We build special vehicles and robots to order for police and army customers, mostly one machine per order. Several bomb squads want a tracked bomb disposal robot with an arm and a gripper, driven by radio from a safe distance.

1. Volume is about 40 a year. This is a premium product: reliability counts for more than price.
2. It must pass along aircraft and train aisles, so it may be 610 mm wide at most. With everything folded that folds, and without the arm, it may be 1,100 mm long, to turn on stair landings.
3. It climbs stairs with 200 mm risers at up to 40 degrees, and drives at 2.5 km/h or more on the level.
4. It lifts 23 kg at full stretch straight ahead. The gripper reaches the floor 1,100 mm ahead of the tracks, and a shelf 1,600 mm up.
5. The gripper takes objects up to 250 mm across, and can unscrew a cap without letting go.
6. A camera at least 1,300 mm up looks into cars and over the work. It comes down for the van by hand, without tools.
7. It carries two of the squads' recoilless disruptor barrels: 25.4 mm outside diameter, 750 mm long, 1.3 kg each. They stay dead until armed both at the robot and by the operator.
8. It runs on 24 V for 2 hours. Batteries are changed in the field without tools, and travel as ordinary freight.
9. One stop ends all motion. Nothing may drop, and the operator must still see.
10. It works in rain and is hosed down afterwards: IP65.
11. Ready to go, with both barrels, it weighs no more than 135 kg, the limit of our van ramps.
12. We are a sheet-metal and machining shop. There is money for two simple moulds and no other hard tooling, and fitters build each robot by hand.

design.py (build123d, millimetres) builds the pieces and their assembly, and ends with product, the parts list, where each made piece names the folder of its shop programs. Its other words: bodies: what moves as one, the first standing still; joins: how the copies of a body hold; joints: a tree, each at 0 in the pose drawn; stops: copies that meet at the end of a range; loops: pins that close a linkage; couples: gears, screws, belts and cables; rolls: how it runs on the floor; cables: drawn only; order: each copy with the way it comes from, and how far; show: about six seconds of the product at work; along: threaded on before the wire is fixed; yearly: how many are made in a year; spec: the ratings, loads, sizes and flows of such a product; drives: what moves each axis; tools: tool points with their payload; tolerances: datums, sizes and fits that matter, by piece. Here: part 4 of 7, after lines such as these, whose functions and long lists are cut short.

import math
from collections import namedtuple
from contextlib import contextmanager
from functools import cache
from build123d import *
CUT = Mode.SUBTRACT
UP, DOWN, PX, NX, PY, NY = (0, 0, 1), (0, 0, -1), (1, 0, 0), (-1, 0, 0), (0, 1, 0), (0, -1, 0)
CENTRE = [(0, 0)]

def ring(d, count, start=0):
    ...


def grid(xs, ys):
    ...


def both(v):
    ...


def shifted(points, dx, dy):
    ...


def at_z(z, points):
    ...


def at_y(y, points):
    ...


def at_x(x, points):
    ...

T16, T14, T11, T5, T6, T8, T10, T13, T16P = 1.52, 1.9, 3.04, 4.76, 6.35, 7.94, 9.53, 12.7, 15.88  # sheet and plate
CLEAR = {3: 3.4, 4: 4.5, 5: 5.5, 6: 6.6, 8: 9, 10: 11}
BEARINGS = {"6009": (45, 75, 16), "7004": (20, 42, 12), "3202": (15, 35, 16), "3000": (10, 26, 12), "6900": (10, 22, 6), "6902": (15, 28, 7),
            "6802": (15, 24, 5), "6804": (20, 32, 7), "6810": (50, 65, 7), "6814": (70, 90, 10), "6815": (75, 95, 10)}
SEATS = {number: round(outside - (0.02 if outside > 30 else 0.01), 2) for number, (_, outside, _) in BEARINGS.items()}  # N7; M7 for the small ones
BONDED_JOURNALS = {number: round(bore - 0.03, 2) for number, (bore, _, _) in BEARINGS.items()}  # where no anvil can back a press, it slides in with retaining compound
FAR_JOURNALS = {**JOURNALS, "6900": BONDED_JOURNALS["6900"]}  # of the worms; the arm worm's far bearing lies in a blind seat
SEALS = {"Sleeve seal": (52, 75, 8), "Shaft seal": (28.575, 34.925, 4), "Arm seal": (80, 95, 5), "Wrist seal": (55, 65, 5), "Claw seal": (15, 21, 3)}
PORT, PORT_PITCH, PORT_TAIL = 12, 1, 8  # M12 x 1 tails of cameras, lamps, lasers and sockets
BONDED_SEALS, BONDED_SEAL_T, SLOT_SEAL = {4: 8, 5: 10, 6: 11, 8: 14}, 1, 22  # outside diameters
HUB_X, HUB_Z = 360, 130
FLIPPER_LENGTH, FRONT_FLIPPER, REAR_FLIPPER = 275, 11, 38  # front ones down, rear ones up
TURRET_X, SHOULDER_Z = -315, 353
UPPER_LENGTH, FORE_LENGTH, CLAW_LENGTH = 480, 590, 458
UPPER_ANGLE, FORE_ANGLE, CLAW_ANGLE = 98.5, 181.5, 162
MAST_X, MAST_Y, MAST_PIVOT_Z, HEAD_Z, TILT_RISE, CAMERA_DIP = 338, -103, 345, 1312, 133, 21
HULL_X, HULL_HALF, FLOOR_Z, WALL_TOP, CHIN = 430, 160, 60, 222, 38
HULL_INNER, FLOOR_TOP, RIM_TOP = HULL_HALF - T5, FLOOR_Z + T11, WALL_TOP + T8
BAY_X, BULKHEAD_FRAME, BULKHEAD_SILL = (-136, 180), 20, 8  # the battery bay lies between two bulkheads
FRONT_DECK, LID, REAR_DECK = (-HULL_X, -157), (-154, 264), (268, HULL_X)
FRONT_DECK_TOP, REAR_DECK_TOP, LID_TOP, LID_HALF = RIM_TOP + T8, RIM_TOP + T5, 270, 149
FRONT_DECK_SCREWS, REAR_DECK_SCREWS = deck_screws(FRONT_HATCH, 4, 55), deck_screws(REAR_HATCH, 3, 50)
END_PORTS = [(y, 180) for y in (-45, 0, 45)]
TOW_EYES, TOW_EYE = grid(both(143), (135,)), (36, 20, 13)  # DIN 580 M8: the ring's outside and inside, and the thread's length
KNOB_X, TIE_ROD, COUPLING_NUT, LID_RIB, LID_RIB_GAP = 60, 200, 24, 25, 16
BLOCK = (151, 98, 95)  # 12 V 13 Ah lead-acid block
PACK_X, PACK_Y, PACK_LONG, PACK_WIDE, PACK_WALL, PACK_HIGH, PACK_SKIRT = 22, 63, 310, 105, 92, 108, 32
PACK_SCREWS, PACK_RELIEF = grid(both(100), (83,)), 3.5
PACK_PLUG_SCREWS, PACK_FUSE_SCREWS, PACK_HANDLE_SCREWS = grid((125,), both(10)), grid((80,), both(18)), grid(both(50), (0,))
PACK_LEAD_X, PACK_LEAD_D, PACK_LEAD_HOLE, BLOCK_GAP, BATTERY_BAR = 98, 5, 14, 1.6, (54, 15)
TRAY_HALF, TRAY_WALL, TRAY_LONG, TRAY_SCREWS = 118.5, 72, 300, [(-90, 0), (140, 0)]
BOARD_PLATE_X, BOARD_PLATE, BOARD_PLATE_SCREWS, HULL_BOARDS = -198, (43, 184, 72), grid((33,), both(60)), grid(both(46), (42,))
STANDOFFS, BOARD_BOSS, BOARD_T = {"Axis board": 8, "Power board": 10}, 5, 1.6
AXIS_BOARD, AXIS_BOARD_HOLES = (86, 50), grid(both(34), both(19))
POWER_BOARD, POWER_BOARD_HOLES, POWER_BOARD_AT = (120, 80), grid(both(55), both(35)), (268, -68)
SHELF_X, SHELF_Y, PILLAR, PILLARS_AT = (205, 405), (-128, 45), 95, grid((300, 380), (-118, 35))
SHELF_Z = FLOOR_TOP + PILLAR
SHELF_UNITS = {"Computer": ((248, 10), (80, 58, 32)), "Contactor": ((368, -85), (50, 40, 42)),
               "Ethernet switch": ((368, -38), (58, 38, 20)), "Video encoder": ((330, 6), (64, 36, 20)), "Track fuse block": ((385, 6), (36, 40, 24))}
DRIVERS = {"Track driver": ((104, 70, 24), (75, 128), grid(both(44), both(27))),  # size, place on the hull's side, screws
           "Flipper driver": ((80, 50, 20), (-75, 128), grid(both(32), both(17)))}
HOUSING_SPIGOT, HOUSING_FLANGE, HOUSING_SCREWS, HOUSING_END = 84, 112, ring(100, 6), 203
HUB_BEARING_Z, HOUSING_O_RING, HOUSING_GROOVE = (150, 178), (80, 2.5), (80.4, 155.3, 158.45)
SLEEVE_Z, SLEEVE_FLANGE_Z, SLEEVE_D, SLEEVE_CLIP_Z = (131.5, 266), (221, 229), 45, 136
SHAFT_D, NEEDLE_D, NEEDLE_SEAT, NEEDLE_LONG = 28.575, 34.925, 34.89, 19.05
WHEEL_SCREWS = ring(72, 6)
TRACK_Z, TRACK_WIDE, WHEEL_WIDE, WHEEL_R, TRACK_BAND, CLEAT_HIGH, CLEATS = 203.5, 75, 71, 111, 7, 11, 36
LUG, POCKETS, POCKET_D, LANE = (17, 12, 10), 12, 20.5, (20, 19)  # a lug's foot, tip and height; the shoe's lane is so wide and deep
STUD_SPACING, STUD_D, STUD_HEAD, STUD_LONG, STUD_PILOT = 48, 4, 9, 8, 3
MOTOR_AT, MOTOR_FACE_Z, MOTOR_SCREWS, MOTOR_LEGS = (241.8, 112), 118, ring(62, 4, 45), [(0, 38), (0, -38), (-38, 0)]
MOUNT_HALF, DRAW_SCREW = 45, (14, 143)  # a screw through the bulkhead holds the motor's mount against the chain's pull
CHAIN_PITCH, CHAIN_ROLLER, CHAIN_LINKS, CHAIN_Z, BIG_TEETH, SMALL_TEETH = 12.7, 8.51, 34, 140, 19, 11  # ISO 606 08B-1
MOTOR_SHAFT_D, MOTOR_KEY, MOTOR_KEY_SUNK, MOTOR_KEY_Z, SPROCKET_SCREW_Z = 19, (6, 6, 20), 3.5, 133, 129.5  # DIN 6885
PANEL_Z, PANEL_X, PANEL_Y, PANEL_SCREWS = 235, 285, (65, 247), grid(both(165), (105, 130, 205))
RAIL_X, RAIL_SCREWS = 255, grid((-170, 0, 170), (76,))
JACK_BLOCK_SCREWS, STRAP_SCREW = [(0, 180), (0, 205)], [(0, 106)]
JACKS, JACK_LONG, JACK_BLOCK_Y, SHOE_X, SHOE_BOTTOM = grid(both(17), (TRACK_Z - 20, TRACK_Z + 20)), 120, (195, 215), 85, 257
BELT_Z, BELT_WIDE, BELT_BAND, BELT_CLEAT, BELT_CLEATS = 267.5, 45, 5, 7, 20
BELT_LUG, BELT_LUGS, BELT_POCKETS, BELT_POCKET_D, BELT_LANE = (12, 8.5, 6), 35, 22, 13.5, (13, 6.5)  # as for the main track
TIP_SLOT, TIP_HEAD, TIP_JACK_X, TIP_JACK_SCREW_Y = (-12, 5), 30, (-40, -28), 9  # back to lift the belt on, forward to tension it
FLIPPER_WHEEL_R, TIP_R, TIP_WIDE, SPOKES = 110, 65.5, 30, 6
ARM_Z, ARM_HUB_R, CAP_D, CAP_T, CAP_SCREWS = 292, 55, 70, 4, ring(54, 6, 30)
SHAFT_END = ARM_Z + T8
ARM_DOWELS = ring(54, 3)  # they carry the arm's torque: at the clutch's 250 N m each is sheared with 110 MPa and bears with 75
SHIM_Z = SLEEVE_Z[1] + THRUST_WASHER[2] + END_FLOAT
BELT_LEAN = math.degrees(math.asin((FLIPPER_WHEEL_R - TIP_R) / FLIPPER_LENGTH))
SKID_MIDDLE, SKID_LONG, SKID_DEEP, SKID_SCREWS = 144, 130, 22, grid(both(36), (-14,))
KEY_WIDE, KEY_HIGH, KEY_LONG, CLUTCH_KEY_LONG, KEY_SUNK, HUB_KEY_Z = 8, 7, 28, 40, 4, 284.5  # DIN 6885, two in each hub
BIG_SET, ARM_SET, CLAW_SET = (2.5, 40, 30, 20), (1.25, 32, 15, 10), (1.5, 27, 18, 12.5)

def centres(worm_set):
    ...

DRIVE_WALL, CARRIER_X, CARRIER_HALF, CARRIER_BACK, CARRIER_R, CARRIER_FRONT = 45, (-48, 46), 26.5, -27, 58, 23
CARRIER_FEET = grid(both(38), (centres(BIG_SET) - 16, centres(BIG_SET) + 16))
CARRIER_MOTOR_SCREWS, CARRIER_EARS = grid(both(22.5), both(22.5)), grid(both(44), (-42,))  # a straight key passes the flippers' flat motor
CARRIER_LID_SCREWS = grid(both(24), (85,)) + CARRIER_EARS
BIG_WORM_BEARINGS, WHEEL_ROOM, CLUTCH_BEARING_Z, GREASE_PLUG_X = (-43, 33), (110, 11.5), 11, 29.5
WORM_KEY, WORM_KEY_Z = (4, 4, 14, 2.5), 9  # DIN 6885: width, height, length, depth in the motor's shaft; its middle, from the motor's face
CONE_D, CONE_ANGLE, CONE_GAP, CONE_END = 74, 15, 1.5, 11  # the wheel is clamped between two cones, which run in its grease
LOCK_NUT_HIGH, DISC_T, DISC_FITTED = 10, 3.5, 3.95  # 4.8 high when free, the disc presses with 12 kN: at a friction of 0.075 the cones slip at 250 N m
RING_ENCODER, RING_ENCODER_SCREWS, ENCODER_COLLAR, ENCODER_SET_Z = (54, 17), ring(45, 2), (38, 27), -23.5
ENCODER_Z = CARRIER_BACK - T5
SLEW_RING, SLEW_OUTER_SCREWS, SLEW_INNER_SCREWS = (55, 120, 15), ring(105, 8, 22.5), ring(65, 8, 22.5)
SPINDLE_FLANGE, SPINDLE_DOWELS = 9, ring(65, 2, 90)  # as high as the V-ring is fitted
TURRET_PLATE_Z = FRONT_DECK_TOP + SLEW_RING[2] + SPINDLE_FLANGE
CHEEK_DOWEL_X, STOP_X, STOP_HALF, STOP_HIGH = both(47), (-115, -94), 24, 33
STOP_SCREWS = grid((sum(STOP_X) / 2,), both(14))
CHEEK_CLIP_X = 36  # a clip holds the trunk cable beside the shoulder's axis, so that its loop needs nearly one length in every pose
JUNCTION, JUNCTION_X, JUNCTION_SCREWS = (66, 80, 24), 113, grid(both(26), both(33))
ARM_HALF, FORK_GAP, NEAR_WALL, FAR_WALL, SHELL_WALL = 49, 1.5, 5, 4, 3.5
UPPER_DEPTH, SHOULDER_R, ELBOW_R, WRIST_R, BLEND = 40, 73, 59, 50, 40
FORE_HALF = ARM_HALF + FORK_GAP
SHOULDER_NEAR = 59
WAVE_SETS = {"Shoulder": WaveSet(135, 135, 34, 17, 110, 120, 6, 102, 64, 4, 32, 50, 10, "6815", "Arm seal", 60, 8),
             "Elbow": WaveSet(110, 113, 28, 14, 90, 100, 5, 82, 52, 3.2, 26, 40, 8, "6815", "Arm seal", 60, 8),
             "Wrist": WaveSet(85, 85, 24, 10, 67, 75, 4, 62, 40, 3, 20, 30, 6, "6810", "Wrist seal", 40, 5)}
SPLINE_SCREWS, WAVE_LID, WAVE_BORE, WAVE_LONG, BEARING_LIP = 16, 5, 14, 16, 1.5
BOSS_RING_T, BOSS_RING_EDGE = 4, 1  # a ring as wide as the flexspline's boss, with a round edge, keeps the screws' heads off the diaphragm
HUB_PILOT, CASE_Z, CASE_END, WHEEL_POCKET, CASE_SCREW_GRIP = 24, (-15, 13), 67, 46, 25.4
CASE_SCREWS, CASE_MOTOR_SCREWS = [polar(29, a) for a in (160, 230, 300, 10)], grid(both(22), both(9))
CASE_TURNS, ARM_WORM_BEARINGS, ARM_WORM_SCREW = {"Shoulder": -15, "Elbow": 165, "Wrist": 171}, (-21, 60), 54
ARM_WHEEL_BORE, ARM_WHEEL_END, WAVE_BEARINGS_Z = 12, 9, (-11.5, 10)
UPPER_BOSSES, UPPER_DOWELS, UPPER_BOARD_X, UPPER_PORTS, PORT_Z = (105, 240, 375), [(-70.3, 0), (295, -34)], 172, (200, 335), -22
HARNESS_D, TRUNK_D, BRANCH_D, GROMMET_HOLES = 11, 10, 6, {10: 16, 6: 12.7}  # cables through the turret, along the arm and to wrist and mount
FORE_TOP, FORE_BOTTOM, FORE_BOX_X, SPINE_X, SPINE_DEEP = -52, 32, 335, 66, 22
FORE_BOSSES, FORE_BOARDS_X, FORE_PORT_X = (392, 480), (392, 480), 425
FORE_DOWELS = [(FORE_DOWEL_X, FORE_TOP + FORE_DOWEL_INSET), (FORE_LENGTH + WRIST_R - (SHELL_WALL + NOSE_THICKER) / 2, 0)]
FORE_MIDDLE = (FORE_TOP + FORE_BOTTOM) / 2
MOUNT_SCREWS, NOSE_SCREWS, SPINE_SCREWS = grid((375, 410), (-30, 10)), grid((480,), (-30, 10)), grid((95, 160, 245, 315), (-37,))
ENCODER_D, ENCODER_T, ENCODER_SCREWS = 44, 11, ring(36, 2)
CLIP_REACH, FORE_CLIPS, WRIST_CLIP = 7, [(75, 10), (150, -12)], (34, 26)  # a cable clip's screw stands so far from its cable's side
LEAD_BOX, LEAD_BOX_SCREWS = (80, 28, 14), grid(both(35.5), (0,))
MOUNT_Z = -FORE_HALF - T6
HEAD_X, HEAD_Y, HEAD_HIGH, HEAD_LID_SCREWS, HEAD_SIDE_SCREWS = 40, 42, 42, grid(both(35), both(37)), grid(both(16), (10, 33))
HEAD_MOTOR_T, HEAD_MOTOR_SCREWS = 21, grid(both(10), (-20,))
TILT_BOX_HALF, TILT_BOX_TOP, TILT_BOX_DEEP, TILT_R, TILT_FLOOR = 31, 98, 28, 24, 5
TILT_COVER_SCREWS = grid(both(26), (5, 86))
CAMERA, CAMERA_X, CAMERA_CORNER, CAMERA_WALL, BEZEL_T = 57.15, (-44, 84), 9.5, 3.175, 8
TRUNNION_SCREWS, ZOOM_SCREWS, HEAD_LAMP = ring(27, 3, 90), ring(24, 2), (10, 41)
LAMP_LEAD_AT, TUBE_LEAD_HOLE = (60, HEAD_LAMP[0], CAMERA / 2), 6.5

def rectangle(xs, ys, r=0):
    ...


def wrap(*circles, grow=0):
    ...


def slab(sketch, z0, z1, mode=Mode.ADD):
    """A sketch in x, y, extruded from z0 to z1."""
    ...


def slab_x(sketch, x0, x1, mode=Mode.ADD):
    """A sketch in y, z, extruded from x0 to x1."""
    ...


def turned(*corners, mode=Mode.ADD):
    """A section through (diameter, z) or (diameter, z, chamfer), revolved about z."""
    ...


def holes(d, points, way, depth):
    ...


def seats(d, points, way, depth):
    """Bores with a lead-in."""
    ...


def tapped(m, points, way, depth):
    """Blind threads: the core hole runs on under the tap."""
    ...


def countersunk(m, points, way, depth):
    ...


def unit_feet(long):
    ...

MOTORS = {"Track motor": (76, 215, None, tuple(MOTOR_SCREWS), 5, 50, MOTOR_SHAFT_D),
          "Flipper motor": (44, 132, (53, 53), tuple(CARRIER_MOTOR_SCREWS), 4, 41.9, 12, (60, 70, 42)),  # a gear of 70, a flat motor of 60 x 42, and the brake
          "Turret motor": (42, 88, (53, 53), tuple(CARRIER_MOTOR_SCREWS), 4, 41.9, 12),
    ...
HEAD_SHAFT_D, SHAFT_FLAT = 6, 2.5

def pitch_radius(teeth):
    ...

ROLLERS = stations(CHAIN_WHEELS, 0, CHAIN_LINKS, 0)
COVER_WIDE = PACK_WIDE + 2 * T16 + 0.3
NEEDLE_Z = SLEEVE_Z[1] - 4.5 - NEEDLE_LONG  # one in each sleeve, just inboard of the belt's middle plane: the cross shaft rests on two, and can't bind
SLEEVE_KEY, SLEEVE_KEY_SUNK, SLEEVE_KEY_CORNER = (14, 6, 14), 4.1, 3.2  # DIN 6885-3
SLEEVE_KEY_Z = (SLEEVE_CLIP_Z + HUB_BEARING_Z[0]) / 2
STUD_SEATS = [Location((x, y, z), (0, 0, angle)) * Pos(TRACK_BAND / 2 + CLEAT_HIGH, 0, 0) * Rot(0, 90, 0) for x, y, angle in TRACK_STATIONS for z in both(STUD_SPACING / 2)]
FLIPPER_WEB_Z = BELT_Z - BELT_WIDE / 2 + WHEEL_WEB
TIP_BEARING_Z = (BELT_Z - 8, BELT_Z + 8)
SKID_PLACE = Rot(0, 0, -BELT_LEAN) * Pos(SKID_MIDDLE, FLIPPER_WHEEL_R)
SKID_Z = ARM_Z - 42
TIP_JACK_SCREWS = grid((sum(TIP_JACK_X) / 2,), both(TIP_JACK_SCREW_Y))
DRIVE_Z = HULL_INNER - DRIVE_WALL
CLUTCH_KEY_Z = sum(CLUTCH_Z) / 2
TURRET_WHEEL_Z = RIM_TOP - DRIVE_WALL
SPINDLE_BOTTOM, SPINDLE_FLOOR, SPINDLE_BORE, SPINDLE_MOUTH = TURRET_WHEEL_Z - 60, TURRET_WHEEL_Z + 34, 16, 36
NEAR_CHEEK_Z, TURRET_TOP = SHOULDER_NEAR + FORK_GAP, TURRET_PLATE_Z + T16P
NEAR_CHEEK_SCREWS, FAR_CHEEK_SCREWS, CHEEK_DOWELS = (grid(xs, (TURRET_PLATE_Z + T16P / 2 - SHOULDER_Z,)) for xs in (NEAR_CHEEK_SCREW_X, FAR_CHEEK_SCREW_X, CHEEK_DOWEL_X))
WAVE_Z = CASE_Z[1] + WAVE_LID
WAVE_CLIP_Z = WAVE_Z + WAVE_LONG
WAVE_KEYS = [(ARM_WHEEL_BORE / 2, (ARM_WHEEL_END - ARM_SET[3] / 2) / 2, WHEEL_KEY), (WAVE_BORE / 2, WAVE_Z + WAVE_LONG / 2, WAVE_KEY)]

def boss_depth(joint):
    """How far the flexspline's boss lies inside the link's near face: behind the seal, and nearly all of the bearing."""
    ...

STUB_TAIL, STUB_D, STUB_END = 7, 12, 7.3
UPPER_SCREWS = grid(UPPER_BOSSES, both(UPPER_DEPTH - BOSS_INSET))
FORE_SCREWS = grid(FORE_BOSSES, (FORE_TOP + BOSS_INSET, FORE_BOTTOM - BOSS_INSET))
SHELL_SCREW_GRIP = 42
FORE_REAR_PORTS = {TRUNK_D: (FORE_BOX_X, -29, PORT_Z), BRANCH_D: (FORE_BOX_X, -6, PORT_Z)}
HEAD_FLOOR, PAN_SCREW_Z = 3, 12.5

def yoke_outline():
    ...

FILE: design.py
@cache
def make_tilt_box():
    floor, face = HEAD_Y + TILT_FLOOR, HEAD_Y + TILT_BOX_DEEP
    with BuildPart() as part:
        slab(yoke_outline(), HEAD_Y, face)
        slab(wrap((-14.5, 9.5, 7), (14.5, 9.5, 7), (0, TILT_RISE, TILT_R - 3)), floor, face, CUT)
        seats(SEATS["6802"], [(0, TILT_RISE, HEAD_Y)], UP, TILT_FLOOR)
        countersunk(3, at_z(floor, HEAD_SIDE_SCREWS), DOWN, TILT_FLOOR)
        countersunk(3, at_z(HEAD_Y, shifted(HEAD_MOTOR_SCREWS, 0, TILT_RISE)), UP, TILT_FLOOR)
        holes(8, [(0, PAN_SCREW_Z, floor)], DOWN, TILT_FLOOR)
        tapped(3, at_z(face, TILT_COVER_SCREWS), DOWN, 7)
    return part.part


@cache
def make_tilt_cover():
    with BuildPart() as part:
        slab(yoke_outline(), 0, T14)
        holes(CLEAR[3], at_z(0, TILT_COVER_SCREWS), UP, T14)
    return part.part


@cache
def make_head_cheek():
    with BuildPart() as part:
        slab(yoke_outline(), -HEAD_Y - T6, -HEAD_Y)
        holes(SEATS["6802"], [(0, TILT_RISE, -HEAD_Y)], DOWN, T6)
        holes(8, [(0, PAN_SCREW_Z, -HEAD_Y)], DOWN, T6)
        countersunk(3, at_z(-HEAD_Y - T6, HEAD_SIDE_SCREWS), UP, T6)
    return part.part


TRUNNION_SCREW_Z, TRUNNION_END, BACK_SCREW_X, PLUG_LONG = 37, HEAD_Y + 4.8, CAMERA_X[0] + 4.5, 9


@cache
def make_trunnion():
    z0, d = CAMERA / 2, BONDED_JOURNALS["6802"]
    with BuildPart() as part:
        turned((6.02, z0), (34, z0), (34, z0 + 3, 0.5), (20, z0 + 3), (20, HEAD_Y - 1), (17.5, HEAD_Y - 1), (17.5, HEAD_Y), (d, HEAD_Y), (d, TRUNNION_END, 0.5), (6.02, TRUNNION_END, 0.3))
        holes(CLEAR[3], at_z(z0, TRUNNION_SCREWS), UP, 3)
        holes(3, [(0, 0, TRUNNION_SCREW_Z)], PX, 10)
    return part.part


def camera_section(inset=0):
    return rectangle(both(CAMERA / 2 - inset), both(CAMERA / 2 - inset), CAMERA_CORNER - inset)


@cache
def make_camera_tube():
    with BuildPart() as part:
        slab_x(camera_section(), *CAMERA_X)
        slab_x(camera_section(CAMERA_WALL), *CAMERA_X, CUT)
        holes(3, at_z(CAMERA / 2, TRUNNION_SCREWS), DOWN, CAMERA_WALL)
        holes(3, at_z(-CAMERA / 2, [(x, -y) for x, y in TRUNNION_SCREWS]), UP, CAMERA_WALL)
        holes(TUBE_LEAD_HOLE, at_z(-CAMERA / 2, CENTRE), UP, CAMERA_WALL)
        holes(TUBE_LEAD_HOLE, [LAMP_LEAD_AT], DOWN, CAMERA_WALL)
        holes(CLEAR[3], [(BACK_SCREW_X, -CAMERA, 0)], PY, 2 * CAMERA)
    return part.part


@cache
def make_camera_back():
    x, inner = CAMERA_X[0], CAMERA / 2 - CAMERA_WALL - 0.2
    with BuildPart() as part:
        slab_x(camera_section(), x - 4, x)
        slab_x(camera_section(CAMERA_WALL + 0.2), x, x + PLUG_LONG)
        countersunk(3, at_x(x - 4, [(y, z) for z, y in ZOOM_SCREWS]), PX, 4 + PLUG_LONG)
        tapped(3, [(BACK_SCREW_X, inner, 0)], NY, 7)
        tapped(3, [(BACK_SCREW_X, -inner, 0)], PY, 7)
    return part.part


WINDOW_D, WINDOW_T = 44, 3


@cache
def make_camera_bezel():
    x, c, r = CAMERA_X[1], CAMERA / 2 - CAMERA_CORNER, CAMERA_CORNER
    with BuildPart() as part:
        slab_x(wrap((-c, -c, r), (c, -c, r), (c, c, r), (*HEAD_LAMP, 11), (-c, c, r)), x, x + BEZEL_T)
        slab_x(camera_section(CAMERA_WALL + 0.15), x - 6, x)
        holes(38, at_x(x - 6, CENTRE), PX, 6 + BEZEL_T)
        seats(WINDOW_D + 1, at_x(x + BEZEL_T, CENTRE), NX, WINDOW_T + 2)
        holes(PORT, at_x(x, [HEAD_LAMP]), PX, BEZEL_T)
    return part.part


# ================================================================ assembly
places, bodies, order = {}, {"hull": []}, []
joins, joints, stops, loops, couples, drives = [], [], [], [], [], []
benches, fasteners, boards = [order], {}, []
WORLD, SIDE, AXIAL, OVER = Location(), Rot(90, 0, 0), Rot(0, 90, 0), Rot(180, 0, 0)
SIDES = {"left": SIDE, "right": Rot(0, 0, 180) * SIDE}
SCREW_KINDS = {"Cap": "ISO4762", "Button": "ISO7380", "Countersunk": "ISO10642", "Set": "ISO4026", "Hex": "ISO4017"}


def point(frame, x=0, y=0, z=0):
    return [round(c, 4) for c in (frame * Pos(x, y, z)).position]


def heading(frame, way):
    return [round(c, 6) for c in (frame * Pos(*way)).position - frame.position]


def lift(z):
    return Pos(0, 0, z)


def turn(angle):
    return Rot(0, 0, angle)


def facing(frame, points, way):
    return [frame * Plane(p, z_dir=way).location for p in points]


def enter(name, body, *spots):
    """Enters copies of a piece, and gives their names."""
    known = places.setdefault(name, [])
    names = [f"{name}-{len(known) + k + 1}" for k in range(len(spots))]
    known.extend(spots)
    bodies.setdefault(body, []).extend(names)
    return names


def bring(names, frame, way=UP, travel=150, path=None, **more):
    """A step of the order; way and path are seen in frame."""
    route = {"path": [heading(frame, move) for move in path]} if path else {"from": heading(frame, way), "travel": travel}
    benches[-1].append({"put": names, **(route if benches[-1] else {}), **more})


def fit(name, body, spot, way=UP, travel=150, onto=None, by="press"):
    """One copy, which comes along a way in its own frame, and may be joined to another."""
    copy, = enter(name, body, spot)
    bring([copy], spot, way, travel)
    if onto:
        joins.append([copy, onto, by])
    return copy


def fit_all(name, body, spots, way=UP, travel=150, onto=None, by="press", path=None):
    """Copies that come the same way; a path is seen in the product's frame."""
    names = enter(name, body, *spots)
    bring(names, WORLD if path else spots[0], way, travel, path)
    joins.extend([copy, onto, by] for copy in names if onto)
    return names


def lay(name, body, spot, cord=None):
    """A chain, closed by its link, or an endless belt with its cord, led round its wheels."""
    copy, = enter(name, body, spot)
    benches[-1].append({"put": [copy], "in_place": "wound"})
    if cord:
        ply, = enter(cord, body, spot)
        benches[-1][-1:] = [{"group": copy, "steps": [{"put": [ply]}, {"put": [copy], "in_place": "poured"}]}, {"put": [f"@{copy}"], "in_place": "wound"}]
        joins.append([copy, ply, "overmould"])
    return copy


@contextmanager
def bench(name, frame, way=UP, travel=150, **more):
    """What is built aside, and then brought as one."""
    benches.append([])
    yield
    steps = benches.pop()
    first = not any("put" in step for step in benches[-1])
    benches[-1].append({"group": name, "steps": steps})
    bring([f"@{name}"], frame, way, travel, **more)
    if first:
        benches[-1][-1] = {"put": [f"@{name}"]}


def screws(kind, m, length, body, frame, points, way, travel=None, path=None):
    """Screws that bear at points and go in along way."""
    name = f"{kind} screw M{m}x{length}"
    fasteners[name] = f"{SCREW_KINDS[kind]} M{m}x{length}"
    return fit_all(name, body, facing(frame, points, [-c for c in way]), UP, travel or length + 2, path=path)


def sealed_screws(kind, m, length, frame, points, way, seal=None, path=None):
    """Screws through the hull's skin, each on a bonded sealing washer."""
    fit_all(seal or f"Bonded seal M{m}", "hull", facing(frame, points, [-c for c in way]), travel=length + 8, path=path)
    return screws(kind, m, length, "hull", frame, [tuple(c - BONDED_SEAL_T * w for c, w in zip(p, way)) for p in points], way, path=path)


def set_screw(m, length, body, frame, radius, z, side=1, travel=None):
    return screws("Set", m, length, body, frame, [(side * (radius + length), 0, z)], (-side, 0, 0), travel)[0]


def bearing(number, spot, way, outer_body, inner_body, travel=150):
    rings = enter(f"Bearing {number} outer", outer_body, spot) + enter(f"Bearing {number} inner", inner_body, spot)
    bring(rings, spot, way, travel)
    return rings


def seat(rings, housing, shaft, by="press"):
    joins.extend([[rings[0], housing, "press"], [rings[1], shaft, by]])


def hinge(name, on, frame, limits=None, moves=None, **more):
    joints.append({"name": name, "type": "hinge", "on": on, "moves": moves or name, "at": point(frame), "axis": heading(frame, UP), **({"range": limits} if limits else {}), **more})


def drive(joint, motor, rated, peak, speed, brake=True):
    """One without a brake is held by its self-locking worm."""
    drives.append({"joint": joint, "by": motor, "rated": rated, "peak": peak, "speed": speed, "brake": brake})


def motor_pair(kind, body, rotor, spot, way=DOWN, shaft_spot=None, travel=150):
    pair = enter(kind, body, spot) + enter(f"{kind} shaft", rotor, shaft_spot or spot)
    bring(pair, spot, way, travel)
    return pair


def worm_place(wheel_frame, worm_set):
    return wheel_frame * Pos(centres(worm_set), 0, 0) * Rot(90, 0, 0) * turn(180)


# ---------------------------------------------------------------- the welded hull
belly = fit("Belly", "hull", WORLD)
bulkheads = fit_all("Bulkhead", "hull", [Pos(x, 0, 0) for x in (BAY_X[0] - T6, BAY_X[1])], onto=belly, by="weld", travel=200)
hull_sides = {name: fit("Hull side", "hull", side, onto=belly, by="weld") for name, side in SIDES.items()}
rim = fit("Rim", "hull", WORLD, onto=belly, by="weld")
joins += [[wall, other, "weld"] for wall in hull_sides.values() for other in (*bulkheads, rim)]
for x, way, names in ((-HULL_X, NX, ("Lamp", "Camera", "Lamp")), (HULL_X, PX, ("Speaker", "Camera", "Microphone"))):
    for name, spot in zip(names, facing(WORLD, at_x(x, END_PORTS), way)):
        fit(name, "hull", spot, travel=30)
    fit_all("Panel nut M12", "hull", facing(WORLD, at_x(x - way[0] * T11, END_PORTS), [-c for c in way]), path=[(-40 * way[0], 0, 0), (0, 0, 100)])
fit_all("Bonded seal M8", "hull", facing(WORLD, at_x(-HULL_X, TOW_EYES), NX), travel=20)
fit_all("Tow eye", "hull", facing(WORLD, at_x(-HULL_X - BONDED_SEAL_T, TOW_EYES), NX), travel=20)
for y, z in TOW_EYES:
    fit_all("Nut M8", "hull", facing(WORLD, [(T11 - HULL_X, y, z)], PX), path=[(40, 0, 0), (0, -y / 3, 0), (0, 0, 100)])


# ---------------------------------------------------------------- worm drives of flippers and turret
def screw_in_worm(name, piece, worm_set, fixed, at, number, z, far_rings):
    """A throated wheel is in its case first; the worm is screwed in past it, with its near bearing, and into its far one."""
    rotor = f"{name} worm"
    with bench(rotor, at, travel=100, lead=round(math.pi * worm_set[0], 3), at=point(at)):
        worm = fit(piece, rotor, at)
        near_rings = bearing(number, at * lift(z), UP, fixed, rotor, 30)
    joins.extend([[far_rings[1], worm, "press" if FAR_JOURNALS[number] > BEARINGS[number][0] else "glue"], [near_rings[1], worm, "press"]])
    hinge(rotor, fixed, at)
    return worm


def worm_drive(name, motor_kind, frame, key_angle):
    """Gear case, wheel in its slip clutch, worm, motor and ring encoder. Gives the motor."""
    wheel_at, keyed, rotor, back = frame * turn(90), frame * turn(key_angle), f"{name} worm", frame * lift(ENCODER_Z)
    worm_at, motor_z = worm_place(wheel_at, BIG_SET), CARRIER_X[1]
    motor_at = worm_at * lift(motor_z) * OVER
    carrier = fit("Worm carrier", "hull", frame)
    far_rings = bearing("7004", worm_at * lift(BIG_WORM_BEARINGS[0]), UP, "hull", rotor, 100)
    with bench(f"{name} clutch", frame, DOWN, 60):
        hub = fit("Clutch hub", name, keyed)
        seat(bearing("6814", frame * lift(CLUTCH_BEARING_Z), UP, "hull", name, 20), carrier, hub)
        wheel = fit("Drive wheel", name, wheel_at, DOWN, 50)
        fit("Pressure plate", name, keyed, DOWN, 50)
        fit("Disc spring", name, keyed * lift(-CONE_END - DISC_FITTED), DOWN, 50)
        fit("Lock nut", name, keyed * lift(-CONE_END - DISC_FITTED - LOCK_NUT_HIGH), DOWN, 50)
    worm = screw_in_worm(name, "Drive worm", BIG_SET, "hull", worm_at, "7004", BIG_WORM_BEARINGS[1], far_rings)
    fit("End cap", "hull", worm_at * lift(CARRIER_X[0]), DOWN, 20, onto=carrier)
    with bench(f"{name} motor", worm_at):
        motor = motor_pair(motor_kind, "hull", rotor, motor_at)
        fit("Worm key", rotor, motor_at * Pos(MOTORS[motor_kind][6] / 2 - WORM_KEY[3], 0, WORM_KEY_Z), PX, 10, onto=motor[1])
    for pair in (CARRIER_MOTOR_SCREWS[::2], CARRIER_MOTOR_SCREWS[1::2]):
        screws("Cap", 4, 16, "hull", worm_at, at_z(motor_z + 4, pair), DOWN, path=[heading(worm_at, move) for move in ((0, 0, 18), (0, 4 * pair[0][1], 0))])
    set_screw(6, 5, "hull", worm_at, CARRIER_HALF - 5, GREASE_PLUG_X, -1)  # the grease plug
    fit("Thrust washer", "hull", frame * lift(CARRIER_BACK), DOWN, 20)
    fit("Carrier lid", "hull", back, DOWN, 30)
    screws("Cap", 4, 12, "hull", back, at_z(0, CARRIER_LID_SCREWS), UP)
    bring(enter("Ring encoder", "hull", back) + enter("Ring encoder rotor", name, back), frame, DOWN, 30)
    screws("Cap", 3, 20, "hull", back, at_z(-RING_ENCODER[1], RING_ENCODER_SCREWS), UP)
    couples.append({"follows": rotor, "drive": name, "ratio": BIG_SET[1], "between": [worm, wheel]})
    return motor


def clamp_encoder(name, frame):
    set_screw(4, 5, name, frame * turn(90), SHAFT_D / 2, ENCODER_Z + ENCODER_SET_Z)


def keys(name, body, frame, z, shaft):
    for angle in (0, 180):
        fit(name, body, frame * turn(angle) * Pos(SHAFT_D / 2 - KEY_SUNK, 0, z), PX, 15, onto=shaft)


def flipper_drive(name, side, angle, limits, way_to_hatch):
    """It goes in by the battery hatch. Its screws are tightened once the hubs carry the shaft, which so centres it. Gives the cross shaft."""
    hub = side * Pos(-HUB_X, HUB_Z, 0)
    frame, keyed = hub * lift(DRIVE_Z), hub * turn(angle)
    with bench(f"{name} drive", side, path=[(0, 0, -25), (16, 0, 0), (0, -4, 0), (94, 0, 0), (0, 4, 0), (way_to_hatch - 110, 0, 0), (0, 200, 0)]):  # its motor dips under the rim
        motor = worm_drive(name, "Flipper motor", frame, angle)
    sealed_screws("Button", 6, 16, hub, at_z(HULL_HALF, CARRIER_FEET), DOWN)
    with bench(f"{name} shaft", side, travel=2 * SHAFT_END):
        shaft = fit("Cross shaft", name, keyed)
        keys("Clutch key", name, keyed, DRIVE_Z + CLUTCH_KEY_Z, shaft)
    clamp_encoder(name, frame)
    hinge(name, "hull", hub, limits)
    drive(name, motor, 210, 250, 15)  # 0.33 N m x 43 x 40 x 0.38; lifting the robot takes 175 at the front with the arm stowed and 195 as drawn; the clutch slips at the peak
    return shaft


# A positive turn lowers a pair of flippers; they run from folded along the tracks to upright under the hull.
cross_shafts = {"front": flipper_drive("front flippers", SIDES["left"], 180 + FRONT_FLIPPER, [-180 - FRONT_FLIPPER, 90 - FRONT_FLIPPER], 290),
                "rear": flipper_drive("rear flippers", SIDES["right"], 180 - REAR_FLIPPER, [REAR_FLIPPER - 180, 90 + REAR_FLIPPER], 250)}


# ---------------------------------------------------------------- panel spacers and track motors
def screws_from_inside(side, points):
    way_in = [heading(side, move) for move in ((0, 0, -100), (-math.copysign(60, points[0][0]), 0, 0), (0, 200, 0))]
    sealed_screws("Button", 6, 16, side, at_z(HULL_INNER, points), UP, path=way_in)


for side in SIDES.values():
    fit_all("Panel spacer", "hull", [side * Pos(x, y, 0) for x, y in PANEL_SCREWS])
    screws_from_inside(side, PANEL_SCREWS[:3])
    screws_from_inside(side, PANEL_SCREWS[3:])


def track_motor(name, side, bulkhead_x, screw_long):
    """Gives the motor and its sprocket."""
    at, rotor = side * Pos(*MOTOR_AT, 0), f"{name} track motor"
    x, y, _ = min(ROLLERS, key=lambda p: math.dist(p[:2], (MOTOR_AT[0] - pitch_radius(SMALL_TEETH), MOTOR_AT[1])))
    phase = at * turn(math.degrees(math.atan2(y - MOTOR_AT[1], x - MOTOR_AT[0])))
    with bench(rotor, side, path=[(0, 0, -30), (0, 12, 0), (-170, 0, 0), (0, 200, 0)]):
        motor = motor_pair("Track motor", "hull", rotor, at * lift(MOTOR_FACE_Z), shaft_spot=phase * lift(MOTOR_FACE_Z))
        fit("Motor key", rotor, phase * Pos(MOTOR_SHAFT_D / 2 - MOTOR_KEY_SUNK, 0, MOTOR_KEY_Z), PX, 10, onto=motor[1])
        fit("Motor mount", "hull", at, travel=40)
        screws("Countersunk", 5, 16, "hull", at, at_z(MOTOR_FACE_Z + 7, MOTOR_SCREWS), DOWN)
        sprocket = fit("Small sprocket", rotor, phase, travel=40)
        set_screw(5, 6, rotor, phase * turn(90), MOTOR_SHAFT_D / 2, SPROCKET_SCREW_Z)
    sealed_screws("Button", 6, 16, at, at_z(HULL_HALF, MOTOR_LEGS), DOWN, "Slot seal")
    way_in = [heading(side, move) for move in ((-screw_long - 2, 0, 0), (0, 0, -30), (0, 200, 0))]
    screws("Hex", 6, screw_long, "hull", side, [(bulkhead_x, MOTOR_AT[1] + DRAW_SCREW[0], DRAW_SCREW[1])], PX, path=way_in)
    hinge(rotor, "hull", at * lift(CHAIN_Z))
    return motor, sprocket


track_motors = {"left": track_motor("left", SIDES["left"], BAY_X[1], 30), "right": track_motor("right", SIDES["right"], -BAY_X[0], 75)}
for side in SIDES.values():
    for name, (_, at, feet) in DRIVERS.items():
        bring(enter(name, "hull", side * Pos(*at, HULL_INNER)), side, path=[(0, 0, -30), (0, 200, 0)])
        sealed_screws("Button", 4, 12, side, at_z(HULL_HALF, shifted(feet, *at)), DOWN)
CORNERS = [("left", "front", -HUB_X, 180 + FRONT_FLIPPER), ("left", "rear", HUB_X, REAR_FLIPPER),
           ("right", "rear", -HUB_X, 180 - REAR_FLIPPER), ("right", "front", HUB_X, -FRONT_FLIPPER)]


# ---------------------------------------------------------------- hubs, wheels and main tracks
def wheel_joint(side_name, x):
    return f"{side_name} track" if x > 0 else f"{side_name} idler"


def hub_unit(side_name, end, x):
    side, body = SIDES[side_name], wheel_joint(side_name, x)
    at = side * Pos(x, HUB_Z, 0)
    with bench(f"{side_name} {end} hub", side, travel=200):
        housing = fit("Bearing housing", "hull", at)
        fit("Housing O-ring", "hull", at * lift(sum(HOUSING_GROOVE[1:]) / 2), DOWN, 15)
        outboard = bearing("6009", at * lift(HUB_BEARING_Z[1]), UP, "hull", body, 50)
        fit("Sleeve seal", "hull", at * lift(HOUSING_END - SEALS["Sleeve seal"][2]), travel=20, onto=housing)
        with bench(f"{side_name} {end} sleeve", side):
            sleeve = fit("Wheel sleeve", body, at)
            fit("Needle bearing", body, at * lift(NEEDLE_Z), travel=40, onto=sleeve)
            fit("Shaft seal", body, at * lift(SLEEVE_Z[1] - 4.2), travel=20, onto=sleeve)
        inboard = bearing("6009", at * lift(HUB_BEARING_Z[0]), DOWN, "hull", body, 50)  # last, by both its rings: until then an anvil reaches the other
        for rings in (outboard, inboard):
            seat(rings, housing, sleeve)
        if x > 0:
            fit("Sleeve key", body, at * Pos(SLEEVE_D / 2 - SLEEVE_KEY_SUNK, 0, SLEEVE_KEY_Z), PX, 60)
        sprocket = fit("Big sprocket" if x > 0 else "Sleeve collar", body, at, DOWN, 30)
        fit("Circlip 45", body, at * lift(SLEEVE_CLIP_Z - 1.75), DOWN, 20, onto=sleeve, by="snap")
    screws("Cap", 5, 12, "hull", at, at_z(HULL_HALF + 7, HOUSING_SCREWS), DOWN)
    hinge(body, "hull", at * lift(TRACK_Z))
    if x > 0:
        motor, small = track_motors[side_name]
        couples.append({"follows": f"{side_name} track motor", "drive": body, "between": [small, sprocket], "belt": lay("Chain", "hull", side)})
        drive(body, motor, 60, 120, 415)  # 1.6 N m x 25 x 19 / 11 x 0.87: 3 km/h; the driver's 50 A at the peak


def pocket_turn(angle):
    """How a flipper's wheel sits on its six screws, so that a pocket meets the belt's first lug."""
    pitch = 360 / BELT_POCKETS
    return min((0, 60, 120), key=lambda a: abs((angle + 180 - a + pitch / 2) % pitch - pitch / 2))

def running_gear(side_name, side):
    """Rails, wheels in their track, tensioner and side panel. Gives the main wheels and the flippers' wheels."""
    hubs = {x: side * Pos(x, HUB_Z, 0) for x in both(HUB_X)}
    fit("Slide rail", "hull", side * lift(HULL_HALF))
    screws("Countersunk", 5, 22, "hull", side, at_z(HULL_HALF + T16P, RAIL_SCREWS), DOWN)
    with bench(f"{side_name} track and wheels", side):  # both wheels are laid into the loose track, and go onto their sleeves with it
        main = {x: enter("Main wheel", wheel_joint(side_name, x), at)[0] for x, at in hubs.items()}
        bring(list(main.values()), side)
        track = lay("Main track", "hull", side * lift(TRACK_Z), "Track cord")
    with bench(f"{side_name} tensioner", side, path=[(0, -LUG[2] - 2, 0), (0, 0, 100)]):
        fit("Jack block", "hull", side)
        fit_all("Nut M8", "hull", facing(side, at_y(JACK_BLOCK_Y[0], JACKS), NY), travel=40)
        jacks = screws("Hex", 8, JACK_LONG, "hull", side, at_y(SHOE_BOTTOM + 10 - JACK_LONG, JACKS), PY)
        shoe = fit("Tension shoe", "hull", side, PY, 30)
        joins.extend([shoe, jack, "rests"] for jack in jacks)
    screws_from_inside(side, JACK_BLOCK_SCREWS)
    with bench(f"{side_name} panel", side):
        fit("Side panel", "hull", side)
        fit("Slide rail", "hull", side * lift(PANEL_Z - T16P), DOWN)
        screws("Button", 5, 25, "hull", side, at_z(PANEL_Z + T11, RAIL_SCREWS), DOWN)
        fit("Panel strap", "hull", side * lift(PANEL_Z + T11))
        screws("Button", 5, 12, "hull", side, at_z(PANEL_Z + 2 * T11, STRAP_SCREW), DOWN)
        fit_all("Stop nut M5", "hull", facing(side, at_z(PANEL_Z - T16P, RAIL_SCREWS) + at_z(PANEL_Z, STRAP_SCREW), DOWN), travel=12)
    screws("Button", 6, 16, "hull", side, at_z(PANEL_Z + T11, PANEL_SCREWS) + at_z(PANEL_Z + 2 * T11, JACK_BLOCK_SCREWS), DOWN)
    small = {}
    for x, angle in [corner[2:] for corner in CORNERS if corner[0] == side_name]:
        at, body = hubs[x], wheel_joint(side_name, x)
        small[x] = fit("Flipper wheel", body, at * turn(pocket_turn(angle)))
        fit("Clamp ring", body, at * lift(FLIPPER_WEB_Z))
        screws("Cap", 6, 35, body, at, at_z(FLIPPER_WEB_Z + T11, WHEEL_SCREWS), DOWN)
    for k in range(0, 2 * CLEATS, 2):
        fit_all("Track stud", "hull", [side * lift(TRACK_Z) * spot for spot in STUD_SEATS[k:k + 2]], travel=STUD_LONG + 2)
    couples.append({"follows": wheel_joint(side_name, -HUB_X), "drive": wheel_joint(side_name, HUB_X), "between": [main[-HUB_X], main[HUB_X]], "belt": track})
    return main, small


for side_name, end, x, _ in CORNERS:
    hub_unit(side_name, end, x)
road_wheels = {name: running_gear(name, side) for name, side in SIDES.items()}


# ---------------------------------------------------------------- flippers
def flipper(side_name, end, x, angle):
    at, body, tip_body = SIDES[side_name] * Pos(x, HUB_Z, 0) * turn(angle), f"{end} flippers", f"{side_name} {end} tip"
    tip, (b0, b1) = at * Pos(FLIPPER_LENGTH, 0, 0), TIP_BEARING_Z
    skid = at * (SKID_PLACE if x < 0 else turn(180 + BELT_LEAN) * Pos(-SKID_MIDDLE, FLIPPER_WHEEL_R))
    fit("Thrust washer", body, at * lift(SLEEVE_Z[1]), travel=60)
    fit("Shim pack", body, at * lift(SHIM_Z), travel=60)
    keys("Key", body, at, HUB_KEY_Z, cross_shafts[end])
    with bench(f"{side_name} {end} flipper hub", at, travel=60):
        hub = fit("Flipper hub", body, at)
        fit_all("Dowel 6x16", body, [at * Pos(x, y, ARM_Z - 8.5) for x, y in ARM_DOWELS], travel=20, onto=hub)
    with bench(f"{side_name} {end} flipper", at, travel=80):
        wheel = fit("Tip wheel", tip_body, tip)
        rings = bearing("3202", tip * lift(b0), UP, tip_body, body, 40)
        fit("Circlip 35", tip_body, tip * lift(b1), travel=20, onto=wheel, by="snap")
        axle = fit("Tip axle", body, tip, travel=50)
        seat(rings, wheel, axle)
        fit("Circlip 15", body, tip * lift(b0 - 1), DOWN, 20, onto=axle, by="snap")
        with bench(f"{side_name} {end} flipper arm", at, travel=20):
            fit("Flipper arm", body, at * lift(ARM_Z + T8 / 2) * (WORLD if x < 0 else OVER))
            fit("Tip jack", body, tip, DOWN, 20)
            screws("Countersunk", 4, 16, body, tip, at_z(ARM_Z - T8, TIP_JACK_SCREWS), UP)
            set_screw(5, 30, body, tip, TIP_HEAD / 2, ARM_Z - T8 / 2, -1)
        screws("Button", 8, 20, body, tip, at_z(SHAFT_END, CENTRE), DOWN)
        fit("Flipper skid", body, skid, DOWN, 60)
        screws("Countersunk", 5, 50, body, skid, at_z(SKID_Z, SKID_SCREWS), UP)
    fit("Hub cap", body, at * lift(SHAFT_END), travel=20)
    screws("Countersunk", 5, 20, body, at, at_z(SHAFT_END + CAP_T, CAP_SCREWS), DOWN)
    screws("Countersunk", 5, 16, body, at, at_z(SHAFT_END + CAP_T, CENTRE), DOWN)
    hinge(tip_body, body, tip * lift(BELT_Z))
    belt = lay("Flipper belt", body, at * lift(BELT_Z), "Belt cord")  # the axle, slid back, gives 24 of slack; its lugs need 19 to cross the rims
    couples.append({"follows": tip_body, "drive": wheel_joint(side_name, x), "between": [wheel, road_wheels[side_name][1][x]], "belt": belt})


for corner in CORNERS:
    flipper(*corner)


# ---------------------------------------------------------------- electronics and batteries
def board(name, body, spot, holes_at, under=None):
    """A circuit board on its bosses, or on standoffs that are pressed into a sheet."""
    if under:
        sheet, thick = under
        fit_all(f"Standoff M3x{STANDOFFS[name]}", body, [spot * Pos(x, y, -STANDOFFS[name]) for x, y in holes_at], DOWN, 12, onto=sheet)
    fit(name, body, spot, travel=60)
    screws("Cap", 3, 6, body, spot, at_z(BOARD_T, holes_at), DOWN, 50)
    boards.append((body, spot))


fit_all("Pillar", "hull", [Pos(x, y, FLOOR_TOP) for x, y in PILLARS_AT], travel=200)
sealed_screws("Button", 5, 12, WORLD, at_z(FLOOR_Z, PILLARS_AT), UP)
with bench("shelf", WORLD, path=[(0, 0, 5), (-170, 0, 0), (0, 0, 100)]):
    shelf = fit("Shelf", "hull", lift(SHELF_Z))
    board("Power board", "hull", Pos(*POWER_BOARD_AT, SHELF_Z + STANDOFFS["Power board"]), POWER_BOARD_HOLES, (shelf, T11))
    for name, (at, size) in SHELF_UNITS.items():
        fit(name, "hull", Pos(*at, SHELF_Z + T11), travel=60)
        screws("Button", 4, 8, "hull", Pos(*at, SHELF_Z), at_z(0, unit_feet(size[0])), UP)
screws("Button", 5, 12, "hull", WORLD, at_z(SHELF_Z + T11, PILLARS_AT), DOWN)

PLATE_AT, TRAY_AT, PACK_Z = Pos(BOARD_PLATE_X, 0, FLOOR_TOP), Pos(PACK_X, 0, FLOOR_TOP), FLOOR_TOP + T14
with bench("board plate", WORLD, path=[(0, 0, 12), (80, 0, 0), (0, 0, 200)]):
    board_plate = fit("Board plate", "hull", PLATE_AT)
    for y, z in HULL_BOARDS:
        board("Axis board", "hull", PLATE_AT * Plane((STANDOFFS["Axis board"], y, z), x_dir=PY, z_dir=PX).location, AXIS_BOARD_HOLES, (board_plate, T14))
fit("Battery tray", "hull", TRAY_AT, travel=200)
for at, points, aside in ((PLATE_AT, BOARD_PLATE_SCREWS, 50), (TRAY_AT, TRAY_SCREWS, -10)):
    sealed_screws("Button", 5, 12, at, at_z(-T11, points), UP)
    fit_all("Stop nut M5", "hull", facing(at, at_z(T14, points), UP), path=[(0, 0, 12), (aside, 0, 0), (0, 0, 200)])
sealed_screws("Button", 8, 16, WORLD, [(KNOB_X, 0, FLOOR_Z)], UP)
fit("Coupling nut", "hull", Pos(KNOB_X, 0, PACK_Z), travel=15)
fit("Tie rod", "hull", Pos(KNOB_X, 0, LID_TOP + 9), travel=15)
for y in both(PACK_Y):
    pack = Pos(PACK_X, y, PACK_Z)
    top = pack * lift(PACK_HIGH)
    with bench(f"pack at {y:+.0f}", WORLD, travel=230):
        case = fit("Pack case", "hull", pack)
        for side, way in ((1, NY), (-1, PY)):
            fit_all("Clinch nut", "hull", facing(pack, at_y(side * PACK_WIDE / 2, PACK_SCREWS), way), travel=5, onto=case)
        for angle in (0, 180):
            fit("Battery block", "hull", pack * turn(angle) * Pos((BLOCK[0] + BLOCK_GAP) / 2, 0, T16), onto=case, by="glue")
        with bench(f"pack cover at {y:+.0f}", WORLD, travel=50):
            pack_cover = fit("Pack cover", "hull", top * OVER)
            fit("Pack bush", "hull", top * Pos(PACK_LEAD_X, 0, -T16) * OVER, travel=20, onto=pack_cover, by="glue")
            for name, x, m, feet in (("Pack plug", PACK_PLUG_SCREWS[0][0], 3, PACK_PLUG_SCREWS), ("Pack fuse", PACK_FUSE_SCREWS[0][0], 3, PACK_FUSE_SCREWS), ("Pack handle", 0, 4, PACK_HANDLE_SCREWS)):
                fit(name, "hull", top * Pos(x, 0, 0), travel=50)
                screws("Button", m, 8, "hull", top, at_z(-T16, feet), UP)
        for side, way in ((1, NY), (-1, PY)):
            screws("Button", 3, 4, "hull", pack, at_y(side * COVER_WIDE / 2, PACK_SCREWS), way)
fit("Battery bar", "hull", Pos(KNOB_X, 0, PACK_Z + PACK_HIGH))
fit("Wing nut", "hull", Pos(KNOB_X, 0, PACK_Z + PACK_HIGH + T10))
fit("Lid gasket", "hull", lift(RIM_TOP), onto=rim, by="glue")
with bench("lid", WORLD):
    lid = fit("Lid", "hull", Pos(sum(LID) / 2, 0, LID_TOP) * OVER)
    corners = grid((LID[0] + T5 / 2, LID[1] - T5 / 2), both(LID_HALF - T5 / 2))
    fit_all("Lid corner", "hull", [Pos(x, y, LID_TOP - 0.5) * AXIAL for x, y in corners], NX, 50, onto=lid, by="weld")
    fit_all("Lid rib", "hull", [Pos(KNOB_X + x, 0, 0) for x in both((LID_RIB_GAP + T11) / 2)], DOWN, 50, onto=lid, by="weld")
fit("Lid knob", "hull", Pos(KNOB_X, 0, LID_TOP), travel=30)

# ---------------------------------------------------------------- front deck and turret
TURRET, SHOULDER = Pos(TURRET_X, 0, 0), SIDE * Pos(TURRET_X, SHOULDER_Z, 0)
fit("Front deck seal", "hull", lift(RIM_TOP), travel=20)
with bench("front deck", WORLD):
    fit("Front deck", "hull", WORLD)
    with bench("turret drive", WORLD, DOWN, 30):
        turret_motor = worm_drive("turret", "Turret motor", TURRET * lift(TURRET_WHEEL_Z), 0)
    screws("Countersunk", 6, 20, "hull", TURRET, at_z(FRONT_DECK_TOP, CARRIER_FEET), DOWN)
    fit("Turret stop", "hull", TURRET * lift(FRONT_DECK_TOP), travel=20)
    screws("Cap", 6, 40, "hull", TURRET, at_z(FRONT_DECK_TOP + STOP_HIGH, STOP_SCREWS), DOWN)
    bring(enter("Slew ring", "hull", TURRET * lift(FRONT_DECK_TOP)) + enter("Slew ring inner", "turret", TURRET * lift(FRONT_DECK_TOP)), WORLD, travel=40)
    screws("Cap", 5, 16, "hull", TURRET, at_z(FRONT_DECK_TOP + SLEW_RING[2] - 5.5, SLEW_OUTER_SCREWS), DOWN)
    with bench("spindle", WORLD):
        spindle = fit("Turret spindle", "turret", TURRET)
        keys("Clutch key", "turret", TURRET, TURRET_WHEEL_Z + CLUTCH_KEY_Z, spindle)
        fit_all("Dowel 6x16", "turret", [TURRET * Pos(x, y, TURRET_PLATE_Z - 8) for x, y in SPINDLE_DOWELS], travel=15, onto=spindle)
        fit("Harness seal", "turret", TURRET * lift(SPINDLE_FLOOR), travel=70, onto=spindle)
        fit("V-ring", "turret", TURRET * lift(TURRET_PLATE_Z - SPINDLE_FLANGE), travel=20, onto=spindle)
    clamp_encoder("turret", TURRET * lift(TURRET_WHEEL_Z))
sealed_screws("Cap", 5, 16, WORLD, at_z(FRONT_DECK_TOP, FRONT_DECK_SCREWS), DOWN)
with bench("turret plate", TURRET, travel=30):
    turret_plate = fit("Turret plate", "turret", TURRET)
    fit_all("Dowel 6x24", "turret", [SHOULDER * Pos(x, y, NEAR_CHEEK_Z - 12) for x, y in CHEEK_DOWELS], travel=15, onto=turret_plate)
screws("Cap", 5, 30, "turret", TURRET, at_z(TURRET_TOP - 5.5, SLEW_INNER_SCREWS), DOWN)
potting = enter("Harness potting", "turret", TURRET)
benches[-1].append({"put": potting, "in_place": "poured"})
joins.append([*potting, spindle, "glue"])
fit("Junction box", "turret", TURRET * Pos(JUNCTION_X, 0, TURRET_TOP), travel=30)
screws("Cap", 4, 20, "turret", TURRET, at_z(TURRET_TOP + JUNCTION[2] - 12, shifted(JUNCTION_SCREWS, JUNCTION_X, 0)), DOWN)
fit("Near cheek", "turret", SHOULDER, travel=30)
screws("Button", 8, 25, "turret", SHOULDER, at_z(NEAR_CHEEK_Z + T13, NEAR_CHEEK_SCREWS), DOWN)
hinge("turret", "hull", TURRET * lift(FRONT_DECK_TOP), [-130, 130])
drive("turret", turret_motor, 85, 170, 15)  # 0.22 N m x 26 x 40 x 0.38; its clutch is set to slip at the peak

# ---------------------------------------------------------------- arm
UPPER = SHOULDER * turn(UPPER_ANGLE)
FORE = UPPER * Pos(UPPER_LENGTH, 0, 0) * turn(FORE_ANGLE - UPPER_ANGLE)
WRIST = FORE * Pos(FORE_LENGTH, 0, 0) * turn(CLAW_ANGLE - FORE_ANGLE)
UNIT_RATIOS = {"Shoulder": 160, "Elbow": 120, "Wrist": 100}
JOINT_SCREWS = {"Shoulder": (20, 35, 25), "Elbow": (20, 30, 20), "Wrist": (16, 25, 16)}  # lengths: flexspline, circular spline, near plate


def pitch_drive(joint, hub_name, link, shell, output_body, at, output_at, wall_z, sense):
    """Output bearing, strain wave set and worm stage, built into a link's shell. Gives the motor."""
    name, w, wave = joint.lower(), WAVE_SETS[joint], f"{joint.lower()} input"
    boss, seal_z = lift(wall_z - boss_depth(joint)), wall_z - SEALS[w.seal][2]
    unit = at * boss * turn(CASE_TURNS[joint])
    frame = unit * lift(-w.front - w.thick - WAVE_Z)
    wheel_at = frame * turn(90)
    worm_at, rotor = worm_place(wheel_at, ARM_SET), f"{name} worm"
    rings = bearing(w.bearing, at * lift(seal_z - BEARINGS[w.bearing][2]), UP, link, output_body, 30)
    fit(w.seal, link, at * lift(seal_z), travel=20, onto=shell)
    seat(rings, shell, fit(hub_name, output_body, output_at * boss, travel=30))
    set_parts = enter(f"{joint} circular spline", link, unit) + enter(f"{joint} flexspline", output_body, output_at * boss)
    bring(set_parts, unit, DOWN, 80)
    fit(f"{joint} boss ring", output_body, output_at * boss * lift(-w.boss_t), DOWN, 80)
    screws("Cap", w.boss_m, JOINT_SCREWS[joint][0], output_body, output_at * boss, at_z(-w.boss_t - BOSS_RING_T, ring(w.boss_circle, 8, 22.5)), UP, 80)
    with bench(f"{name} lid", frame, DOWN, 60):
        shaft = fit("Wave shaft", wave, wheel_at)
        front_rings = bearing("6902", frame * lift(WAVE_BEARINGS_Z[1]), UP, link, wave, 40)
        for key_name, (radius, z, size) in zip(("Wheel key", "Wave key"), WAVE_KEYS):
            fit(key_name, wave, wheel_at * Pos(radius - size[3], 0, z), PX, 15, onto=shaft)
        wheel = fit("Arm wheel", wave, wheel_at, DOWN, 30, onto=shaft)
        joins.append([bearing("6900", frame * lift(WAVE_BEARINGS_Z[0]), DOWN, link, wave, 20)[1], shaft, "press"])
        seat(front_rings, fit(f"{joint} lid", link, frame, travel=40), shaft)
        generator = fit(f"{joint} wave generator", wave, unit * turn(90), travel=30)
        fit("Circlip 14", wave, wheel_at * lift(WAVE_CLIP_Z), travel=20, onto=shaft, by="snap")
    screws("Countersunk", w.m, JOINT_SCREWS[joint][1], link, frame, at_z(CASE_Z[1], ring(w.circle, SPLINE_SCREWS)), UP)
    with bench(f"{name} worm case", frame, DOWN, 40):
        fit("Worm case", link, frame)
        far_rings = bearing("6900", worm_at * lift(ARM_WORM_BEARINGS[0]), UP, link, rotor, 100)
    screws("Cap", 4, 30, link, frame, at_z(CASE_Z[1] - CASE_SCREW_GRIP, CASE_SCREWS), UP)
    worm = screw_in_worm(name, "Arm worm", ARM_SET, link, worm_at, "6900", ARM_WORM_BEARINGS[1], far_rings)
    motor = motor_pair(f"{joint} motor", link, rotor, worm_at * lift(CASE_END) * OVER, shaft_spot=worm_at * turn(90) * lift(CASE_END) * OVER, travel=25)
    screws("Cap", 3, 10, link, worm_at, at_z(CASE_END + 4, CASE_MOTOR_SCREWS), DOWN)
    set_screw(4, 4, rotor, worm_at * turn(90), SHAFT_FLAT, ARM_WORM_SCREW, travel=20)
    set_screw(5, 4, link, worm_at * turn(90), -CASE_Z[0] - 4, ARM_WORM_SCREW)  # the grease plug
    hinge(wave, link, frame)
    couples.append({"follows": wave, "drive": name, "ratio": -sense * UNIT_RATIOS[joint], "between": [generator, set_parts[sense > 0]], "unit": True})
    couples.append({"follows": rotor, "drive": wave, "ratio": ARM_SET[1], "between": [worm, wheel]})
    return motor


def stub(link, cover, spot):
    copy = fit("Pivot stub", link, spot * OVER, travel=20, onto=cover)
    fit("Magnet", link, spot * OVER * lift(STUB_END - 3), travel=10, onto=copy, by="glue")
    return copy


def hub_screws(joint, body, frame, z):
    w = WAVE_SETS[joint]
    screws("Countersunk", w.hub_m, JOINT_SCREWS[joint][2], body, frame, at_z(z, ring(w.hub_circle, 8)), DOWN)


def far_side(name, body, link, frame, half, shaft):
    """The far plate of a fork, with its bearing and the joint's encoder."""
    with bench(name.lower(), frame, DOWN, 30):
        plate = fit(name, body, frame)
        seat(bearing("6902", frame * lift(-half - T6), DOWN, body, link, 20), plate, shaft, "glue")
    outside = frame * lift(-half - T6) * OVER
    fit("Joint encoder", body, outside, travel=20)
    screws("Cap", 3, 16, body, outside, at_z(ENCODER_T, ENCODER_SCREWS), DOWN)
    return plate


def grommet(cable_d, body, frame, at, way, wall):
    return fit(f"Grommet {cable_d}", body, facing(frame, [at], way)[0], travel=15, onto=wall, by="snap")


def cable_clip(cable_d, body, spot):
    fit(f"Cable clip {cable_d}", body, spot, travel=20)
    screws("Button", 4, 8, body, spot, [(0, cable_d / 2 + CLIP_REACH, 2)], DOWN)


def lead_box(body, spot):
    fit("Lead box", body, spot, travel=20)
    screws("Cap", 3, 16, body, spot, at_z(LEAD_BOX[2] - 4, LEAD_BOX_SCREWS), DOWN)


with bench("upper arm", UPPER, DOWN, 130):
    shell = fit("Upper arm shell", "upper arm", UPPER)
    upper_board = UPPER * Pos(UPPER_BOARD_X, 0, ARM_HALF - NEAR_WALL - BOARD_BOSS) * OVER
    filler = enter("Gap filler", "upper arm", upper_board)
    benches[-1].append({"put": filler, "in_place": "poured"})
    joins.append([*filler, shell, "glue"])
    board("Axis board", "upper arm", upper_board, AXIS_BOARD_HOLES)
    shoulder_motor = pitch_drive("Shoulder", "Shoulder hub", "upper arm", shell, "turret", UPPER, SHOULDER, SHOULDER_NEAR, -1)
    elbow_motor = pitch_drive("Elbow", "Arm hub", "upper arm", shell, "forearm", UPPER * Pos(UPPER_LENGTH, 0, 0), FORE, ARM_HALF, 1)
    fit_all("Dowel 2x12", "upper arm", [UPPER * Pos(x, y, -6) for x, y in UPPER_DOWELS], DOWN, 50, onto=shell)
    cover = fit("Upper arm cover", "upper arm", UPPER, DOWN, 60)
    screws("Cap", 4, 50, "upper arm", UPPER, at_z(-SHELL_SCREW_GRIP, UPPER_SCREWS), UP)
    upper_stubs = [stub("upper arm", cover, UPPER * Pos(x, 0, -ARM_HALF)) for x in (0, UPPER_LENGTH)]
    for x in UPPER_PORTS:
        grommet(TRUNK_D, "upper arm", UPPER, (x, -UPPER_DEPTH, PORT_Z), NY, cover)
hub_screws("Shoulder", "turret", SHOULDER, NEAR_CHEEK_Z + T13)
far_side("Far cheek", "turret", "upper arm", SHOULDER, FORE_HALF, upper_stubs[0])
screws("Button", 8, 20, "turret", SHOULDER, at_z(-FORE_HALF - T6, FAR_CHEEK_SCREWS), UP)
cable_clip(TRUNK_D, "turret", SHOULDER * Pos(CHEEK_CLIP_X, 0, MOUNT_Z) * OVER * turn(-90))
hinge("shoulder", "turret", SHOULDER, [-UPPER_ANGLE, 180 - UPPER_ANGLE], "upper arm")
drive("shoulder", shoulder_motor, 580, 750, 7.5)  # 0.27 N m x 32 x 160 x 0.44 = 608, of which the set bears 586 on average; the driver's current limit sets the peak

with bench("forearm", FORE, UP, 130):
    shell = fit("Forearm shell", "forearm", FORE)
    for x in FORE_BOARDS_X:
        board("Axis board", "forearm", FORE * Pos(x, FORE_MIDDLE, FORE_HALF - NEAR_WALL - BOARD_BOSS) * OVER, AXIS_BOARD_HOLES)
    wrist_motor = pitch_drive("Wrist", "Wrist hub", "forearm", shell, "wrist", FORE * Pos(FORE_LENGTH, 0, 0), WRIST, FORE_HALF, 1)
    fit_all("Dowel 3x14", "forearm", [FORE * Pos(x, y, -7) for x, y in FORE_DOWELS], DOWN, 50, onto=shell)
    cover = fit("Forearm cover", "forearm", FORE, DOWN, 60)
    screws("Cap", 4, 50, "forearm", FORE, at_z(-SHELL_SCREW_GRIP, FORE_SCREWS), UP)
    wrist_stub = stub("forearm", cover, FORE * Pos(FORE_LENGTH, 0, -FORE_HALF))
    for d, at in FORE_REAR_PORTS.items():
        grommet(d, "forearm", FORE, at, NX, cover)
    grommet(BRANCH_D, "forearm", FORE, (FORE_PORT_X, FORE_BOTTOM, PORT_Z), PY, cover)
    fit("Near forearm plate", "forearm", FORE, travel=20)
    screws("Countersunk", 5, 12, "forearm", FORE, at_z(FORE_HALF + T6, MOUNT_SCREWS + NOSE_SCREWS), DOWN)
    fit("Forearm spine", "forearm", FORE, NY, 40)
    screws("Countersunk", 5, 20, "forearm", FORE, at_z(FORE_HALF + T6, SPINE_SCREWS), DOWN)
    fit_all("Stop nut M5", "forearm", facing(FORE, at_z(FORE_HALF - T11, SPINE_SCREWS), DOWN), travel=12)
hub_screws("Elbow", "forearm", FORE, FORE_HALF + T6)
far_side("Far forearm plate", "forearm", "upper arm", FORE, FORE_HALF, upper_stubs[1])
screws("Countersunk", 5, 12, "forearm", FORE, at_z(MOUNT_Z, NOSE_SCREWS), UP)
screws("Countersunk", 5, 20, "forearm", FORE, at_z(MOUNT_Z, SPINE_SCREWS), UP)
